**Hand-over after the visit: bare frame for a 5-inch FPV quadcopter**

The customer rents out acrobatic first-person-view quadcopters for training days and events. Beginners fly them into gates, trees and tarmac, and staff repair them on the field. He wants a bare frame and will fit his own motors, electronics, camera and battery. Volume is 2,000 frames a year.

**Fixed by his equipment**
- Four motors with 127 mm propellers, 225 mm between diagonally opposite axes. Each gives 16 N of thrust, turns at up to 30,000 rpm, weighs 40 g with its propeller and has a 28 mm bell. M3 holes on 16 to 19 mm circles.
- Two flight boards on a 30.5 mm M3 square, up to 46 mm long, 20 mm high as a stack.
- Video transmitter on a 30.5 mm M3 or a 20 mm M2 square.
- Camera 19 or 20 mm wide, held by an M2 screw on each side. The body is 19 mm high and reaches 9 mm ahead of the screws and 10 mm behind. The 12 mm lens ends 16 mm ahead. Tilt 0 to 45 degrees up.
- Six-cell battery of 350 g, strapped on. In a hard pull-out it presses with 35 N.
- Transport cases with a recess of 240 x 185 mm, 50 mm deep, for the frame without propellers.

**What he asks for**
- Bare frame no heavier than 170 g.
- A fall on one motor, taken as 300 N up or down at its axis, must break nothing.
- The lens must not be the first thing to hit a flat wall.
- Damage at one corner is repaired on the field with one hexagon key, without lifting the flight boards. One kind of spare must suit every corner.
- Outdoor use: wet grass, grit and constant vibration. Wires and straps must not chafe.

## Design

## What the crashes and the case demand

Flight loads are small: 16 N at each motor and 35 N under the battery. The 300 N fall on one motor sizes the structure. The 170 g limit stops me from simply adding metal, and the field repair decides how the frame divides into pieces.

## Placing four rotors in a 185 mm recess

| Choice | Option | Result |
|---|---|---|
| Rotor pattern | Square, 159 x 159 mm | With the same motor guards it is about 192 mm long, over the 185 mm recess. Propellers pass 0.9 mm from the sides of the camera bay. |
| | **Wide, 177 x 139 mm** | 213 x 168 mm overall. Propellers clear each other by 12 mm and the camera bay by 10 mm. |
| Structure | One plate with four arms | One broken arm scraps the plate, and the boards must come off. |
| | **Four separate arms in a clamp** | One arm is changed on its own. |
| Arm | Carbon, 4 mm | Breaks at about 265 N, under the 300 N asked. |
| | Aluminium, 5 mm | Adds about 39 g to the set and takes the frame past 170 g. |
| | **Carbon, 5 mm** | Breaks at about 410 N; four weigh 51 g. |

## An arm that survives the fall

The waist is 9 mm wide and flares into the root. The worst section lies about 58 mm from the rotor axis, where the arm is 9.6 mm wide. Its section modulus is 9.6 x 5² / 6 = 40 mm³. Full thrust gives 16 x 58 / 40 = 23 MPa. At 600 MPa in bending the arm breaks at 600 x 40 / 58 = about 410 N.

The free length to the clamp is 82 mm. Taken as 9 mm wide throughout, with 55 GPa, the arm sags 16 x 82³ / (3 x 55,000 x 93.75) = 0.57 mm at full thrust. That is 28 N/mm, and with 40 g on the end it rings near 133 Hz. The rotor passes that at about 8,000 rpm, so the vibration must be tested.

The tip runs 22 mm beyond the axis, 8 mm past the motor bell, and takes knocks on the arm's outer end. Across the arm the bell overhangs the plate and is not guarded. Radial slots accept every bolt circle from 16 to 19 mm.

## A clamp that lets one arm go

The four roots lie between a long middle plate and a short bottom plate. They butt against each other along the centre lines, each 0.02 mm short of the line, so they position one another. Each arm has two M3 screws from below.

A fork in the root fits round the nut of a flight-board screw with 0.1 mm a side. The fork opens inward, so with its two screws out the arm slides out sideways while the boards stay put. Left and right arms are the same piece turned over.

Six arm screws end in press nuts in the middle plate. The two rear corner screws run on into standoffs that carry the deck.

## A camera bay taller than the board bay

The boards need 20 mm, so the deck sits 22 mm over the floor. The tilting camera needs more. Its rear corner swings √(10² + 9.5²) = 13.8 mm and its front corner √(9² + 9.5²) = 13.1 mm, 26.9 mm together. The bay is therefore 28 mm high, with the pivot 14.5 mm up. Raising the deck as well would lift the battery 6 mm for nothing.

Two side plates guard the camera. They need threads in their edges for the roof, deck and floor screws. Carbon laminate splits when tapped in its edge, so they are aluminium. At 5 mm thick they leave 1 mm beside an M3 thread. Their nose stands 19.7 mm ahead of the pivot, and a 12 mm lens stays at least 1 mm behind its edge at 0 and at 45 degrees.

The plates stand 20.2 mm apart. A 20 mm camera fits directly. A 19 mm one sits between silicone washers that stand 0.9 mm proud and are squeezed 0.3 mm each. The friction of the camera screws holds the tilt.

## Pieces and how they are made

At 2,000 frames a year, flat pieces routed from plate need no moulds. Routing asks for rounded inside corners.

| Piece | No. | Material | Process |
|---|---|---|---|
| Arm | 4 | 3K carbon fibre plate, 5 mm | Routed, chamfered on both faces |
| Middle, bottom plate | 1 each | 3K carbon fibre plate, 2.5 mm | Routed, chamfered: the middle plate on both faces, the bottom plate on its lower face |
| Deck, front plate | 1 each | 3K carbon fibre plate, 2.5 mm | Routed, chamfered on both faces, countersunk |
| Side plate | 2 | Aluminium 7075-T6, 5 mm | Routed, edges milled and tapped, anodised with the threads plugged |
| Battery pad | 1 | Self-adhesive EPDM, 2 mm | Laser cut and engraved |

Bought parts are four M3 x 22 standoffs, ten press nuts, two washers and 28 M3 screws. All these screws take a 2 mm key.

## Battery, wires and straps

The deck rests on screw pairs at most 53 mm apart. With 35 N at mid-span and about 20 mm of width left beside the windows, the stress is 35 x 53 / 4 / (20 x 2.5² / 6) = 22 MPa. A studded rubber pad grips the pack.

The battery lead drops through the gap between deck and front plate, 4.6 mm wide in plan. Motor wires run along the arms and the video cable runs back along the floor. Carbon conducts and cuts, so the outlines of the carbon pieces beside wires and straps have 0.3 mm chamfers, and so have the windows of the middle plate and deck and the receiver's holes. The windows of the arms, bottom plate and front plate are not meant for wires or ties and stay square. The side plates' edges, which the battery lead and the camera cable pass, are still square too and must get the same chamfer.

## Assembly from the bottom up

1. Press four nuts into the bottom plate and drive the board screws up through them.
2. Lay each arm over its nut, then lower the middle plate, with its six nuts in, down the board screws.
3. Press a washer into each side plate and stand both plates on their pegs. Drive the arm and body screws from below.
4. Run the standoffs down on their screws, the two behind the boards with a flat facing forward, then fit deck, front plate and pad.

Every screw gets thread locker against the vibration.

## Check against the brief

| Target | Verdict |
|---|---|
| 225 mm diagonal, 127 mm propellers | Met; 12 mm between discs |
| 240 x 185 x 50 mm recess | Met: 213 x 168 x 42 mm |
| 170 g | Met by estimate, 140 to 150 g; to be weighed |
| 16 N thrust | Met: 23 MPa in the arm |
| Up to 30,000 rpm | To be tested, because of the arm's resonance |
| 300 N at a motor | Arm met, about 410 N; plates and press nuts to be tested |
| 35 N from the battery | Met: 22 MPa in the deck |
| Motor, board and transmitter holes | Holes met. A 46 mm board has 0.2 mm to a rear standoff's corner and 0.6 mm to the side plates. With the standoffs 0.5 mm nearer, a corner would foul it by 0.3 mm. Play in the holes and the board's own tolerance can use up the 0.2 mm, so the standoffs must be tightened with a flat toward the board, which leaves 0.6 mm |
| Board stack 20 mm high | Met: 22 mm clear |
| Camera 19 or 20 mm, 0 to 45 degrees | Met, with only 0.4 mm to the roof and 0.7 mm to the floor near full tilt; the washers come out for 20 mm |
| Lens behind the guard | Met, by at least 1 mm |
| One key, boards in place | Met at the front, if the motor screws take the same 2 mm key. At the rear the standoff may turn with its screw and need holding; to be tested |
| One spare for every corner | Met |
| No chafing, outdoor use | To be tested, once the side plates' edges are chamfered. The battery lead passes the front plate's underside, and if cut it can short the pack and start a fire: the underside and the windows that wires or ties pass have the 0.3 mm chamfer too, at the cost of turning the front plate over. Bare aluminium can corrode where it touches carbon in the wet, so the side plates are anodised, with their threads plugged to keep them to size. Blackened steel rusts in wet grass, so the screws and press nuts need a more resistant finish, still to be chosen |

**Weak spots.** The front plate's ears are as narrow as the side plates, so its countersinks run out at the edge and the heads are not fully supported. The ears must grow past the 6.3 mm countersinks on all sides, with the front screws moved back from the lips, before release. The pad's studs are only 0.3 mm high and will wear; the grip of a worn pad is still to be tested.

design.py (build123d, millimetres) builds the pieces and their assembly, and ends with product, the parts list, where each made piece names the folder of its shop programs. Its other words: bodies: what moves as one, the first standing still; joins: how the copies of a body hold; joints: a tree, each at 0 in the pose drawn; order: each copy with the way it comes from, and how far; show: about six seconds of the product at work; carries: the load of its use; yearly: how many are made in a year; spec: the ratings, loads, sizes and flows of such a product; tolerances: datums, sizes and fits that matter, by piece.

FILE: design.py
"""Five-inch freestyle FPV quadcopter frame, 225 mm wide X, as sold: without motors, boards and camera.

The nose points to +y. Four arms are clamped between the long middle plate and the short bottom plate.
Two aluminium side plates guard the camera and carry the front plate and the front of the battery deck.
"""
import math

from build123d import *


# Stock
CARBON = "3K carbon fibre plate"  # what is ordered and cut: twill skins over unidirectional plies in epoxy, 55 GPa and 600 MPa in bending
CARBON_CLASS = "phenolic laminate"
SIDE_ALLOY = "aluminium 7075-T6"
PAD_STOCK, PAD_RUBBER = "self-adhesive EPDM sheet on its liner", "rubber EPDM"
ARM_T = 5
PLATE_T = 2.5
EDGE = 0.3  # chamfer on the outlines and windows that wires, straps and hands pass, and lead-in of the screw holes

# Fasteners
M3, M3_PITCH = 3, 0.5
M3_CLOSE = 3.1  # where the screw locates an arm
M3_CLEAR = 3.2
M3_FREE = 3.4  # where the piece finds its place before the screw is tightened
M2_CLEAR = 2.2
KEY = 2  # hexagon socket of every screw
BUTTON_D, BUTTON_H = 5.7, 1.65  # ISO 7380 M3
FLAT_D, FLAT_H = 6, 1.7  # DIN 7991 M3
COUNTERSINK_D = 6.3
NUT_D, NUT_H = 5.6, 1.5  # broaching press nut M3
NUT_SHANK_D, NUT_SHANK_H = 4.2, 1.5  # the knurl is 4.7 across and cuts into a sharp hole; it is drawn at the hole's size
POST_AF = 5  # hexagon standoff M3
BODY_SCREW_L, ARM_SCREW_L, POST_SCREW_L = 8, 12, 16
STACK_SCREW_L = 30  # stands 20 over the floor, for two boards with the grommets and nuts that come with them

# Heights: the frame stands on the heads of its arm and stack screws
BAY_H = 22  # clear height over the stack floor
CAGE_H = 28  # clear height of the camera bay
BOTTOM_Z = BUTTON_H
ARM_Z = BOTTOM_Z + PLATE_T
MIDDLE_Z = ARM_Z + ARM_T
FLOOR_Z = MIDDLE_Z + PLATE_T
DECK_Z = FLOOR_Z + BAY_H
FRONT_Z = FLOOR_Z + CAGE_H
PAD_Z = DECK_Z + PLATE_T

# Rotor axes
WHEELBASE = 225
ROTOR_X = 88.5
ROTOR_Y = math.sqrt((WHEELBASE / 2) ** 2 - ROTOR_X**2)
ARM_ANGLE = 36.6  # from the side-to-side axis

# Screw places on the right side, mirrored to the left
CAMERA_GAP = 20.2  # micro camera: one of 20 lies against the side plates, one of 19 between their washers
SIDE_T = 5
RAIL_X = (CAMERA_GAP + SIDE_T) / 2
NOSE_Y, CAGE_Y, HUB_Y, TAIL_Y = 64.3, 32.8, 26.1, -78.6
HEEL_Y, PEG_Y = 34.5, 58.8  # rear foot of a side plate, and the peg under its front foot
SIDE_BOLT = (18.8, 7)
CORNER_BOLT = (15, HUB_Y)
STACK = 30.5  # standard hole square of speed controllers, flight controllers and video transmitters, M3
MINI_STACK = 20  # standard hole square of small video transmitters, M2
VIDEO_Y = -51.2

# Arm: x runs outward from the rotor axis. Corners are (x, y, radius).
WAIST = 9
MOTOR_CIRCLES = (16, 19)  # standard M3 bolt circles of 22xx and 23xx motors
MOTOR_BORE = 8
ARM_HEAD = [(-18.3, WAIST / 2, 16), (-9.2, 11.6, 5), (-3.3, 10.9, 3), (-1.5, 9.6, 1.5), (2.3, 9.6, 1.5),
            (4.6, 11.1, 3), (8.2, 11.1, 2.5), (10.5, 8.9, 4), (17, 5.9, 20)]
ARM_TIP = (23, 0, 1.8)
ARM_FLARES = [(-65, WAIST / 2, 82), (-72, -WAIST / 2, 75)]  # toward the nose or tail, toward the side
GUARD_WINDOW = [(6.6, 0, 1.3), (11.3, -3.8, 1.3), (18, 0, 1.3), (11.3, 3.8, 1.3)]
BUTT = 0.02  # each root stops this short of the centre lines; its screws have more play, so the four butt in a ring
FORK_W = NUT_D + 0.2  # the stack screw's nut is the arm's pilot; without its two screws, the arm slides out sideways under the boards
FORK_NEAR, FORK_FAR = (STACK - FORK_W) / 2, (STACK + FORK_W) / 2
ROOT_Y = 30.9  # a lobe under the middle plate keeps the corner screw 1.5 diameters from the edge
ARM_ROOT = [(17.3, 30, 1.5), (15.7, ROOT_Y, 2), (11.5, ROOT_Y, 3), (8.5, 28.4, 3), (BUTT, 28.4, 0.8), (BUTT, 21.8, 0.8), (4.5, 21.8, 3),
            (7.4, FORK_FAR, 3), (FORK_FAR, FORK_FAR, NUT_D / 2), (FORK_FAR, FORK_NEAR, NUT_D / 2), (11.6, FORK_NEAR, 1.5),
            (11.6, BUTT, 0.8), (24.7, BUTT, 0.8), (24.7, 5.4, 3)]  # from the hub's centre

# Middle plate: right half, from the nose to the tail
HUB_LOBE = (26.5, 13.2, 5)
HUB_WAIST = (24.9, 5.5, 25)
MIDDLE_NOSE = [(4.8, 66.6, 2), (10.2, 71.5, 1.5), (14.5, 71.5, 1.5), (18.3, 58.3, 3), (14.2, 55.2, 2),
               (14.2, 38.5, 2), (17, 35.5, 2), (17.2, 31.5, 6)]
MIDDLE_TAIL = [(17.3, -32, 6), (19.9, -38, 2.5), (14.9, -41.5, 1.5), (14.3, -60, 3), (18.7, -63, 3),
               (18.7, -71.5, 5), (16.2, -76, 3), (16.2, -80.2, 2), (14, -82.2, 2), (7, -81, 1.5), (5, -77.5, 2)]
NOSE_WINDOWS = [[(2.9, 29, 1.5), (8.9, 29, 1.5), (8.9, 41, 1.5), (2.9, 41, 1.5)],
                [(2.9, 47.6, 1.5), (8.9, 46, 1.5), (8.9, 56.3, 1.5), (2.9, 56.3, 1.5)]]  # they take the capacitor's tie
HUB_WINDOW = [(10.4, 3.5, 1.3), (9.3, 6.7, 2), (6.4, 9.4, 2)]
LEAD_WINDOW = [(8, 14.6, 1.3), (3.8, 20.5, 1.5)]
CROSS_SLOT, CROSS_SLOT_Y = (12.5, 3.5), -24
TAIL_SLOT = [(4.4, -30, 2), (4.4, -56.7, 2)]
RECEIVER_HOLES = [(6.8, -44.4), (4.9, -61.5)]
RECEIVER_HOLE_D = 2.6

# Bottom plate: one quarter
BOTTOM_CORNER = (17.1, ROOT_Y, 3)
BOTTOM_WINDOW = [(11, 7, 2), (7, 10.8, 2)]
BOTTOM_VENT = [(2.3, 15.3, 1.3), (4.6, 18.9, 1.3), (3.1, 21, 1.3)]

# Side plate: x along the frame, y up from the floor
STEP_Y, LIP_Y = 29.9, 67.6  # the front plate's seat runs from the step over the deck to the lip of the nose
STEP_PLAY = 0.3  # between the deck and the step, and between the front plate and the lip
SIDE_PROFILE = [(31, 0, 0.5), (38, 0, 0.5), (37.3, 17, 4), (42, 24, 4), (51, 24, 4), (55.5, 17, 4), (55.5, 0, 0.5),
                (69.5, 0, 2), (80.5, 11, 5), (77, 21, 10), (71.8, CAGE_H + PLATE_T, 3)]
SIDE_TAIL = [(HUB_Y - POST_AF / 2, BAY_H, 0.5), (HUB_Y - POST_AF / 2, 16.5, 0.5), (29.1, 16.5, 2), (31, 11, 4)]  # passes boards 46 long
LENS_WINDOW = [(68.3, 3.5, 1.6), (76.8, 12, 2.5), (74, 20, 6), (70.8, 26, 1.6), (68.3, 22, 2)]
CAMERA_PIVOT = (60, 14.5)  # a body that reaches 9 ahead of it and 10 behind tilts from 0 to 45 degrees; the nose stands 19 ahead
WASHER_D, WASHER_T = 5, 2.5  # silicone: a 19 mm camera squeezes each by 12%, and they are picked out for one of 20
PIVOT_SEAT_D, PIVOT_SEAT_H = WASHER_D - 0.2, 1.6  # in both faces: the inner grips the washer, the outer the head of the camera's M2x6 screw
PEG_D, PEG_H = 3, 2
PEG_HOLE = PEG_D + 0.1
TAP_DRILL = M3 - M3_PITCH
THREAD_DEPTH, DRILL_DEPTH = 6.5, 8
DRILL_POINT = TAP_DRILL / 2 / math.tan(math.radians(118 / 2))

# Front plate: right half
FRONT_OUTLINE = [(7, 62.6, 2), (10.4, LIP_Y - STEP_PLAY, 0.5), (15.1, LIP_Y - STEP_PLAY, 0.5), (15.3, 62.8, 6), (14.1, 57.4, 6),
                 (14.1, 38, 4), (15.3, 35, 4), (15.1, 29.7, 1.2), (10.2, 29.7, 2), (7.6, 31, 2.5)]
FRONT_SLOTS = [[(2.9, 59.3, 1.1), (5.2, 59.3, 1.1), (5.2, 51.9, 1), (3.3, 51.9, 1), (2.4, 54.4, 2)],
               [(1.6, 44.1, 1.1), (3.9, 44.1, 1.1), (4.5, 37, 0.8), (6, 35.7, 0.8), (4.6, 34.3, 0.8), (2.4, 35.4, 1)]]
GILL_X, GILL_Y, GILL_PITCH = 12.3, 42.5, 7.1  # outer end of the rearmost gill
GILL_W, GILL_SLOPE = 3.3, 0.48
GILL_LENGTHS = (5.1, 4.6, 4.2)

# Deck: right half
DECK_OUTLINE = [(8.2, 26.4, 2), (10.2, STEP_Y - STEP_PLAY, 0.8), (14.9, STEP_Y - STEP_PLAY, 1), (17.6, 24.5, 4), (17.6, 16.5, 3),
                (17.1, 15, 3), (17.1, -22, 3), (18.3, -24.5, 3), (18.3, -27.5, 3), (15.4, -31, 3), (13.7, -70.7, 2),
                (16.8, -73.8, 2), (16.8, -80, 3), (14.6, -83, 1), (9.2, -83, 1), (9.2, -78, 1.5), (0, -74.5, 1.5)]
DECK_LEAD_WINDOW = [(3, 18.4, 0.9), (3, 3.8, 1.1), (9, 13.5, 1.2)]
DECK_WINDOWS = [[(2.6, -2.6, 1.5), (9, -12.4, 1.1), (9, 3.8, 1.2)],
                [(3, -10, 1.1), (3, -24.6, 1), (9, -19.6, 1.5)],
                [(4, -32.3, 1.5), (3.5, -49, 1.5), (7.6, -54.3, 1), (9.3, -30, 1.2), (7.2, -30, 1.5)]]
AERIAL_SLOT = [(0, -48.7, 0.8), (3.5, -58.9, 1.5), (0.7, -61.6, 0.4), (2.5, -63.5, 0.8), (0.7, -65.4, 0.4), (3.5, -68, 0.8), (0, -70.2, 0.8)]

# Battery pad: right half; its windows are the deck's
PAD_T = 2
PAD_NOSE = 17.7
PAD_OUTLINE = [(3, PAD_NOSE, 0.6), *DECK_LEAD_WINDOW[1:], (9, PAD_NOSE, 1.3), (16.8, PAD_NOSE, 1.3), (16.8, -18.8, 1.5),
               (11.5, -24, 2), (11.5, -27.3, 2), (13.6, -29.6, 1), (12.7, -62, 2), (4.7, -62, 2), AERIAL_SLOT[0]]
STUD_PITCH, STUD_W, STUD_FLANK = 1.7, 1.3, 30
STUD_H = 0.3  # the shop stocks no studded sheet to die-cut, so the laser that cuts the pad engraves the lanes between the studs


def rounded(corners):
    """A polygon with a radius of its own at each corner."""
    if sum(a[0] * b[1] - a[1] * b[0] for a, b in zip(corners, corners[1:] + corners[:1])) < 0:
        corners = corners[::-1]
    with BuildSketch() as shape:
        Polygon(*[corner[:2] for corner in corners], align=None)
        for x, y, radius in corners:
            if radius:
                fillet(shape.vertices().sort_by_distance((x, y, 0))[0], radius)
    return shape.sketch


def across(corners):
    """The same corners on the left side, in the reverse order."""
    return [(-x, y, *rest) for x, y, *rest in reversed(corners) if x]


def behind(corners):
    """The same corners on the other side of the x axis, in the reverse order."""
    return [(x, -y, *rest) for x, y, *rest in reversed(corners) if y]


def whole(half):
    return half + across(half)


def pairs(windows):
    return [side for window in windows for side in (window, across(window))]


def four(place):
    return whole([place] + behind([place]))


def on_arm(x, y, *radius):
    """A place measured from the hub's centre, in the front right arm's own coordinates."""
    place = Vector(x - ROTOR_X, y - ROTOR_Y).rotate(Axis.Z, -ARM_ANGLE)
    return (place.X, place.Y, *radius)


def upright(places, z):
    return [Location((x, y, z)) for x, y in places]


def from_below(places, z):
    return [Location((x, y, z), (180, 0, 0)) for x, y in places]


HUB_SIDE = [HUB_LOBE, HUB_WAIST] + behind([HUB_LOBE, HUB_WAIST])
ARM_BOLTS = four(SIDE_BOLT) + four(CORNER_BOLT)
ARM_NUTS = four(SIDE_BOLT) + whole([CORNER_BOLT])
STACK_BOLTS = four((STACK / 2, STACK / 2))
HUB_POSTS = whole(behind([CORNER_BOLT]))
TAIL_POSTS = whole([(RAIL_X, TAIL_Y)])
CAGE_FEET = whole([(RAIL_X, NOSE_Y), (RAIL_X, HEEL_Y)])
CAGE_PEGS = whole([(RAIL_X, PEG_Y)])
FRONT_SCREWS = whole([(RAIL_X, NOSE_Y), (RAIL_X, CAGE_Y)])
DECK_SCREWS = whole([(RAIL_X, HUB_Y)]) + HUB_POSTS + TAIL_POSTS

# Holes that screws enter, by diameter; they have a lead-in
ARM_HOLES = {M3_CLOSE: [on_arm(*SIDE_BOLT), on_arm(*CORNER_BOLT)]}
MIDDLE_HOLES = {M3_CLOSE: HUB_POSTS, M3_CLEAR: STACK_BOLTS + CAGE_FEET + TAIL_POSTS}
BOTTOM_HOLES = {M3_FREE: ARM_BOLTS}


def make_arm():
    """One shape for all four corners: two of them lie upside down."""
    root = [on_arm(*corner) for corner in ARM_ROOT]
    with BuildPart() as arm:
        extrude(rounded([ARM_TIP, *reversed(ARM_HEAD), ARM_FLARES[0], *root, ARM_FLARES[1], *reversed(behind(ARM_HEAD))]), amount=ARM_T)
        chamfer(arm.edges().filter_by(Plane.XY), EDGE)
        with BuildSketch():
            Circle(MOTOR_BORE / 2)
            with PolarLocations(sum(MOTOR_CIRCLES) / 4, 4, start_angle=45):
                SlotCenterToCenter((MOTOR_CIRCLES[1] - MOTOR_CIRCLES[0]) / 2, M3_CLEAR)
            add(rounded(GUARD_WINDOW))
        extrude(amount=ARM_T, mode=Mode.SUBTRACT)
        for d, places in ARM_HOLES.items():
            with Locations(*upright(places, ARM_T), *from_below(places, 0)):
                CounterSinkHole(d / 2, d / 2 + EDGE, counter_sink_angle=90)
    return arm.part


def make_middle_plate():
    """Upper jaw of the arm clamp, camera floor and tail floor in one."""
    with BuildPart() as plate:
        extrude(rounded(whole(MIDDLE_NOSE + HUB_SIDE + MIDDLE_TAIL)), amount=PLATE_T)
        with BuildSketch():
            for window in pairs(NOSE_WINDOWS) + [whole(half) for half in (HUB_WINDOW, behind(HUB_WINDOW), LEAD_WINDOW, TAIL_SLOT)]:
                add(rounded(window))
            with Locations((0, CROSS_SLOT_Y)):
                SlotOverall(*CROSS_SLOT)
        extrude(amount=PLATE_T, mode=Mode.SUBTRACT)
        chamfer([edge for face in plate.faces().filter_by(Plane.XY) for edge in face.edges()], EDGE)
        with Locations(*ARM_NUTS):
            Hole(NUT_SHANK_D / 2)
        for d, places in MIDDLE_HOLES.items():
            with Locations(*from_below(places, 0)):
                CounterSinkHole(d / 2, d / 2 + EDGE, counter_sink_angle=90)
        with Locations(*CAGE_PEGS):
            Hole(PEG_HOLE / 2)
        with Locations((0, VIDEO_Y)):
            with GridLocations(STACK, STACK, 2, 2):
                Hole(M3_CLEAR / 2)
            with GridLocations(MINI_STACK, MINI_STACK, 2, 2):
                Hole(M2_CLEAR / 2)
        with Locations(*upright(whole(RECEIVER_HOLES), PLATE_T), *from_below(whole(RECEIVER_HOLES), 0)):
            CounterSinkHole(RECEIVER_HOLE_D / 2, RECEIVER_HOLE_D / 2 + EDGE, counter_sink_angle=90)
    return plate.part


def make_bottom_plate():
    """Lower jaw of the arm clamp, the same fore and aft. Its chamfered face looks down."""
    with BuildPart() as plate:
        extrude(rounded(whole([BOTTOM_CORNER] + HUB_SIDE + behind([BOTTOM_CORNER]))), amount=PLATE_T)
        chamfer(plate.edges().group_by(Axis.Z)[-1], EDGE)
        with BuildSketch():
            for half in (behind(BOTTOM_WINDOW) + BOTTOM_WINDOW, BOTTOM_VENT, behind(BOTTOM_VENT)):
                add(rounded(whole(half)))
        extrude(amount=PLATE_T, mode=Mode.SUBTRACT)
        for d, places in BOTTOM_HOLES.items():
            with Locations(*upright(places, PLATE_T)):
                CounterSinkHole(d / 2, d / 2 + EDGE, counter_sink_angle=90)
        with Locations(*STACK_BOLTS):  # for the press nuts that hold the stack screws upright and pilot the arms
            Hole(NUT_SHANK_D / 2)
    return plate.part


def deck_plan():
    with BuildSketch() as plan:
        add(rounded(whole(DECK_OUTLINE)))
        for window in pairs([DECK_LEAD_WINDOW] + DECK_WINDOWS) + [whole(AERIAL_SLOT)]:
            add(rounded(window), mode=Mode.SUBTRACT)
    return plan.sketch


def make_deck():
    """The battery's straps loop under it, so both faces are chamfered."""
    with BuildPart() as deck:
        extrude(deck_plan(), amount=PLATE_T)
        chamfer([edge for face in deck.faces().filter_by(Plane.XY) for edge in face.edges()], EDGE)
        with Locations(Plane.XY.offset(PLATE_T)), Locations(*DECK_SCREWS):
            CounterSinkHole(M3_CLEAR / 2, COUNTERSINK_D / 2, counter_sink_angle=90)
    return deck.part


def front_plan():
    gills = []
    for k, length in enumerate(GILL_LENGTHS):
        y = GILL_Y + k * GILL_PITCH
        ends = [(GILL_X, y), (GILL_X - length, y - length * GILL_SLOPE)]
        gills.append([(x, y + GILL_W / 2, 1) for x, y in ends] + [(x, y - GILL_W / 2, 1) for x, y in reversed(ends)])
    with BuildSketch() as plan:
        add(rounded(whole(FRONT_OUTLINE)))
        for slot in pairs(FRONT_SLOTS + gills):
            add(rounded(slot), mode=Mode.SUBTRACT)
    return plan.sketch


def make_front_plate():
    """Roof of the camera bay. Its ears are as narrow as the side plates, so the countersinks run out at their edges."""
    with BuildPart() as plate:
        extrude(front_plan(), amount=PLATE_T)
        chamfer([edge for face in plate.faces().filter_by(Plane.XY) for edge in face.outer_wire().edges()], EDGE)  # the battery lead passes the underside
        with Locations(Plane.XY.offset(PLATE_T)), Locations(*FRONT_SCREWS):
            CounterSinkHole(M3_CLEAR / 2, COUNTERSINK_D / 2, counter_sink_angle=90)
    return plate.part


def side_outline():
    """Legs and nose, the seats of the front plate and the deck, and the tail."""
    seats = [(LIP_Y, CAGE_H + PLATE_T, 0), (LIP_Y, CAGE_H, 0), (STEP_Y, CAGE_H, 0), (STEP_Y, BAY_H, 0)]
    return SIDE_PROFILE + seats + SIDE_TAIL


def make_side_plate():
    """Camera guard, the same for both sides. The nose stands ahead of the lens; the peg sets it on the floor and takes a knock off the screws."""
    with BuildPart() as plate:
        extrude(rounded(side_outline()), amount=SIDE_T)
        extrude(rounded(LENS_WINDOW), amount=SIDE_T, mode=Mode.SUBTRACT)
        with BuildSketch(Plane((PEG_Y, 0, SIDE_T / 2), z_dir=(0, -1, 0))):
            Circle(PEG_D / 2)
        extrude(amount=PEG_H)
        chamfer(plate.faces().sort_by(Axis.Y)[0].edges(), EDGE)
        with Locations(*upright([CAMERA_PIVOT], SIDE_T), *from_below([CAMERA_PIVOT], 0)):
            CounterBoreHole(M2_CLEAR / 2, PIVOT_SEAT_D / 2, PIVOT_SEAT_H)
        for x, y, way in ((NOSE_Y, CAGE_H, 1), (CAGE_Y, CAGE_H, 1), (NOSE_Y, 0, -1), (HEEL_Y, 0, -1)):  # blind M3
            with Locations(Plane((x, y, SIDE_T / 2), z_dir=(0, way, 0))):
                Hole(M3 / 2, THREAD_DEPTH)
                Hole(TAP_DRILL / 2, DRILL_DEPTH)
                with Locations((0, 0, -DRILL_DEPTH - DRILL_POINT / 2)):
                    Cone(0, TAP_DRILL / 2, DRILL_POINT, mode=Mode.SUBTRACT)
        with Locations(Plane((HUB_Y, BAY_H, SIDE_T / 2), z_dir=(0, 1, 0))):  # M3 through the tail, for the deck
            Hole(M3 / 2, THREAD_DEPTH)
    return plate.part


def pad_plan():
    with BuildSketch() as plan:
        add(rounded(whole(PAD_OUTLINE)))
        for window in pairs(DECK_WINDOWS):
            add(rounded(window), mode=Mode.SUBTRACT)
    return plan.face()


def make_battery_pad():
    """Non-slip pad, cut from self-adhesive sheet, with square studs on a diagonal grid."""
    face, step = pad_plan(), STUD_PITCH / math.sqrt(2)
    box = face.bounding_box()
    columns, rows = range(round(box.min.X / step), round(box.max.X / step) + 1), range(round(box.min.Y / step), round(box.max.Y / step) + 1)
    studs = [(i * step, j * step) for i in columns for j in rows if (i + j) % 2 and face.is_inside((i * step, j * step, 0))]
    with BuildPart() as stud:
        with BuildSketch(Plane.XY.offset(PAD_T - STUD_H)):
            Rectangle(STUD_W, STUD_W, rotation=45)
        extrude(amount=STUD_H, taper=STUD_FLANK)
    with BuildSketch() as surround:
        with Locations(box.center()):
            Rectangle(box.size.X + 3 * STUD_PITCH, box.size.Y + 3 * STUD_PITCH)
        add(face, mode=Mode.SUBTRACT)
    with BuildPart() as pad:
        with BuildSketch(), Locations(box.center()):
            Rectangle(box.size.X + 2 * STUD_PITCH, box.size.Y + 2 * STUD_PITCH)
        extrude(amount=PAD_T - STUD_H)
        with Locations(*studs):
            add(stud.part)
        extrude(surround.sketch, amount=2 * PAD_T, both=True, mode=Mode.SUBTRACT)
    return pad.part


def make_standoff():
    """Hexagon standoff, M3 from both ends."""
    with BuildPart() as post:
        Cylinder(0.59 * POST_AF, BAY_H, align=(Align.CENTER, Align.CENTER, Align.MIN))
        chamfer(post.edges().filter_by(GeomType.CIRCLE), 0.1 * POST_AF)
        with BuildSketch():
            RegularPolygon(POST_AF / 2, 6, major_radius=False)
        extrude(amount=BAY_H, mode=Mode.INTERSECT)
        Hole(M3 / 2)
    return post.part


def make_camera_washer():
    """Silicone damping washer M2, at its free size."""
    with BuildPart() as washer:
        Cylinder(WASHER_D / 2, WASHER_T, align=(Align.CENTER, Align.CENTER, Align.MIN))
        Hole(M2_CLEAR / 2)
    return washer.part


def make_button_screw(length):
    """ISO 7380 M3."""
    with BuildPart() as screw:
        with BuildSketch(Plane.XZ):
            with BuildLine():
                rim = Polyline((1.3, BUTTON_H), (0, BUTTON_H), (0, -length), (M3 / 2 - 0.35, -length), (M3 / 2, 0.35 - length),
                               (M3 / 2, 0), (BUTTON_D / 2, 0), (BUTTON_D / 2, 0.25))
                RadiusArc(rim @ 1, rim @ 0, -3.5)
            make_face()
        revolve(axis=Axis.Z)
        with BuildSketch(Plane.XY.offset(BUTTON_H)):
            RegularPolygon(KEY / 2, 6, major_radius=False)
        extrude(amount=-1.1, mode=Mode.SUBTRACT)
    return screw.part


def make_top_screw():
    """DIN 7991 M3, from the top of its head."""
    with BuildPart() as screw:
        with BuildSketch(Plane.XZ):
            Polygon((0, 0), (0, -BODY_SCREW_L), (M3 / 2 - 0.35, -BODY_SCREW_L), (M3 / 2, 0.35 - BODY_SCREW_L), (M3 / 2, -FLAT_H),
                    (FLAT_D / 2, (FLAT_D - M3) / 2 - FLAT_H), (FLAT_D / 2, 0), align=None)
        revolve(axis=Axis.Z)
        with BuildSketch():
            RegularPolygon(KEY / 2, 6, major_radius=False)
        extrude(amount=-1.2, mode=Mode.SUBTRACT)
    return screw.part


def make_press_nut():
    """Its chamfered shank finds the hole and the knurl broaches into the laminate; the screw pulls the body down on the plate."""
    with BuildPart() as nut:
        Cylinder(NUT_D / 2, NUT_H, align=(Align.CENTER, Align.CENTER, Align.MIN))
        Cylinder(NUT_SHANK_D / 2, NUT_SHANK_H, align=(Align.CENTER, Align.CENTER, Align.MAX))
        chamfer(nut.edges().group_by(Axis.Z)[-1] + nut.edges().group_by(Axis.Z)[0], EDGE)
        Hole(M3 / 2)
    return nut.part


if __name__ == "__main__":
    arm, standoff, press_nut, top_screw = make_arm(), make_standoff(), make_press_nut(), make_top_screw()
    side_plate, washer = make_side_plate(), make_camera_washer()
    arm_screw, post_screw = make_button_screw(ARM_SCREW_L), make_button_screw(POST_SCREW_L)
    body_screw, stack_screw = make_button_screw(BODY_SCREW_L), make_button_screw(STACK_SCREW_L)
    washer_x, washer_y, washer_z = CAMERA_GAP / 2 + PIVOT_SEAT_H, CAMERA_PIVOT[0], FLOOR_Z + CAMERA_PIVOT[1]
    head_sink = (COUNTERSINK_D - FLAT_D) / 2 - (FLAT_H - (FLAT_D - M3) / 2)

    assembly = Compound(children=[
        Location((0, 0, MIDDLE_Z)) * make_middle_plate(),  # Middle plate-1
        Location((0, 0, ARM_Z), (0, 180, 0)) * make_bottom_plate(),  # Bottom plate-1
        Location((ROTOR_X, ROTOR_Y, ARM_Z), (0, 0, ARM_ANGLE)) * arm,  # Arm-1
        Location((ROTOR_X, -ROTOR_Y, MIDDLE_Z), (180, 0, ARM_ANGLE)) * arm,  # Arm-2
        Location((-ROTOR_X, -ROTOR_Y, ARM_Z), (0, 0, 180 + ARM_ANGLE)) * arm,  # Arm-3
        Location((-ROTOR_X, ROTOR_Y, MIDDLE_Z), (0, 180, ARM_ANGLE)) * arm,  # Arm-4
        Location((CAMERA_GAP / 2, 0, FLOOR_Z), (90, 90, 0)) * side_plate,  # Side plate-1
        Location((-CAMERA_GAP / 2 - SIDE_T, 0, FLOOR_Z), (90, 90, 0)) * side_plate,  # Side plate-2
        *[Location((side * washer_x, washer_y, washer_z), (0, -side * 90, 0)) * washer for side in (1, -1)],  # Camera washer
        *[place * standoff for place in upright(HUB_POSTS + TAIL_POSTS, FLOOR_Z)],  # Standoff
        Location((0, 0, DECK_Z)) * make_deck(),  # Deck-1
        Location((0, 0, FRONT_Z)) * make_front_plate(),  # Front plate-1
        Location((0, 0, PAD_Z)) * make_battery_pad(),  # Battery pad-1
        *[place * press_nut for place in upright(four(SIDE_BOLT), FLOOR_Z)],  # Press nut
        *[place * press_nut for place in upright(whole([CORNER_BOLT]), FLOOR_Z) + upright(STACK_BOLTS, ARM_Z)],  # Press nut
        *[place * arm_screw for place in from_below(ARM_NUTS, BOTTOM_Z)],  # Arm screw
        *[place * post_screw for place in from_below(HUB_POSTS, BOTTOM_Z)],  # Long arm screw
        *[place * body_screw for place in from_below(CAGE_FEET + TAIL_POSTS, MIDDLE_Z)],  # Body screw
        *[place * stack_screw for place in from_below(STACK_BOLTS, BOTTOM_Z)],  # Stack screw
        *[place * top_screw for place in upright(DECK_SCREWS, PAD_Z - head_sink)],  # Top screw
        *[place * top_screw for place in upright(FRONT_SCREWS, FRONT_Z + PLATE_T - head_sink)],  # Top screw
    ])


def copies(name, first, last):
    return [f"{name}-{k}" for k in range(first, last + 1)]


def m3(male, start, end):
    return {"male": male, "d": M3, "pitch": M3_PITCH, "from": [0, 0, start], "to": [0, 0, end]}


def carbon(folder):
    return {"folder": folder, "stock": CARBON, "material": CARBON_CLASS, "finish": "#444549 plastic"}  # matte epoxy over a chequered weave


def pressed(group, piece, inserts, way):
    """A piece that takes its nuts or its washer aside."""
    return {"group": group, "steps": [{"put": [piece]}, {"put": inserts, "from": way, "travel": 10}]}


UP, DOWN = [0, 0, 1], [0, 0, -1]
SCREW = "10.9, thread lock"  # the rotors shake every screw, so each goes in with medium thread locker

product = {
    "name": "5-inch FPV quadcopter frame, 225 mm",
    "yearly": 2000,
    "pieces": {
        "Arm": carbon("arm"),
        "Middle plate": carbon("middle_plate"),
        "Bottom plate": carbon("bottom_plate"),
        "Deck": carbon("deck"),
        "Front plate": carbon("front_plate"),
        "Side plate": {"folder": "side_plate", "material": SIDE_ALLOY, "finish": "black anodised aluminium"},  # threads plugged in the bath
        "Battery pad": {"folder": "battery_pad", "stock": PAD_STOCK, "material": PAD_RUBBER, "finish": "black rubber"},
        "Standoff": {"bought": f"hexagon standoff M3 x {BAY_H}, female-female, {POST_AF} across flats, anodised aluminium", "material": "aluminium",
                     "finish": "black anodised aluminium", "grams": 1, "threads": [m3(False, 0, BAY_H / 2), m3(False, BAY_H, BAY_H / 2)]},
        "Camera washer": {"bought": f"silicone damping washer M2, {M2_CLEAR} x {WASHER_D} x {WASHER_T}", "material": "silicone",
                          "finish": "black rubber", "grams": 0.05},
        "Top screw": {"bought": f"DIN 7991 countersunk socket screw M3x{BODY_SCREW_L}, {SCREW}", "material": "steel", "finish": "blackened steel",
                      "grams": 0.5, "threads": [m3(True, -FLAT_H, -BODY_SCREW_L)]},
        "Arm screw": {"bought": f"ISO7380 M3x{ARM_SCREW_L}, {SCREW}", "finish": "blackened steel"},
        "Long arm screw": {"bought": f"ISO7380 M3x{POST_SCREW_L}, {SCREW}", "finish": "blackened steel"},
        "Body screw": {"bought": f"ISO7380 M3x{BODY_SCREW_L}, {SCREW}", "finish": "blackened steel"},
        "Stack screw": {"bought": f"ISO7380 M3x{STACK_SCREW_L}, {SCREW}", "finish": "blackened steel"},
        "Press nut": {"bought": "broaching press nut M3 with knurled shank, KF2 type", "material": "steel", "finish": "blackened steel",
                      "grams": 0.3, "threads": [m3(False, NUT_H, -NUT_SHANK_H)]},
    },
    "bodies": {"frame": ["Middle plate-1"]},
    "joins": [
        *[[nut, "Middle plate-1", "press"] for nut in copies("Press nut", 1, 6)],
        *[[nut, "Bottom plate-1", "press"] for nut in copies("Press nut", 7, 10)],
        *[[f"Camera washer-{k}", f"Side plate-{k}", "press"] for k in (1, 2)],
        ["Battery pad-1", "Deck-1", "glue"],  # the sheet's own adhesive, drawn without thickness
    ],
    "joints": [],
    # The work stays upright, in a nest that is open under its screws; each piece comes from above onto a pilot.
    "order": [
        {"put": ["Bottom plate-1"]},
        {"put": copies("Press nut", 7, 10), "from": UP, "travel": 10},
        {"put": copies("Stack screw", 1, 4), "from": DOWN, "travel": 35},
        *[{"put": [name], "from": UP, "travel": 35} for name in copies("Arm", 1, 4)],  # each fork over its nut, each root against its neighbours
        pressed("floor", "Middle plate-1", copies("Press nut", 1, 6), UP),
        {"put": ["@floor"], "from": UP, "travel": 35},  # down the four stack screws
        pressed("right cheek", "Side plate-1", ["Camera washer-1"], [-1, 0, 0]),
        pressed("left cheek", "Side plate-2", ["Camera washer-2"], [1, 0, 0]),
        *[{"put": [cheek], "from": UP, "travel": 15} for cheek in ("@right cheek", "@left cheek")],  # onto their pegs
        {"put": copies("Arm screw", 1, 6) + copies("Body screw", 1, 4), "from": DOWN, "travel": 20},
        {"put": copies("Long arm screw", 1, 2) + copies("Body screw", 5, 6), "from": DOWN, "travel": 25},  # four keys in the nest hold them up and still
        {"put": copies("Standoff", 1, 4), "from": UP, "travel": 25},  # each is run down its screw by its hexagon
        {"put": ["Deck-1"], "from": UP, "travel": 20},  # against the steps of the side plates
        {"put": copies("Top screw", 1, 6), "from": UP, "travel": 15},
        {"put": ["Front plate-1"], "from": UP, "travel": 20},  # against their lips
        {"put": copies("Top screw", 7, 10), "from": UP, "travel": 15},
        {"put": ["Battery pad-1"], "from": UP, "travel": 15},
    ],
    "show": [],
    "tolerances": {  # the butting roots and their screw holes set the rotor axes
        "Arm": {"general": "ISO 2768-mK",
                "datums": [[ARM_FLARES[0][0], 0, 0], [*on_arm(*SIDE_BOLT), ARM_T / 2], [*on_arm(*CORNER_BOLT), ARM_T / 2]],
                "features": [{"at": [*on_arm(SIDE_BOLT[0], BUTT), ARM_T / 2], "place": 0.05},
                             {"at": [*on_arm(BUTT, CORNER_BOLT[1] - 1), ARM_T / 2], "place": 0.05},
                             {"at": [0, 0, ARM_T / 2], "position": 0.2}]},
    },
    "carries": [{"on": ["Battery pad-1"], "newtons": 35}],  # a six-cell pack of 350 g, in a pull-out at ten times its weight
    "spec": {
        "size": [216, 168, None],
        "grams": 140,
        "mates": [["Middle plate-1", f"holes {STACK}"], ["Middle plate-1", f"holes {MINI_STACK}"], ["Arm-1", f"PCD {MOTOR_CIRCLES[0]}"]],
        "use": "outdoor",
        "rpm": 30000,
        "loads": [{"on": f"Arm-{k + 1}", "newtons": 16, "way": UP, "at": [x, y, MIDDLE_Z]}  # full thrust of a 2207 motor
                  for k, (x, y) in enumerate(four((ROTOR_X, ROTOR_Y)))],
    },
}
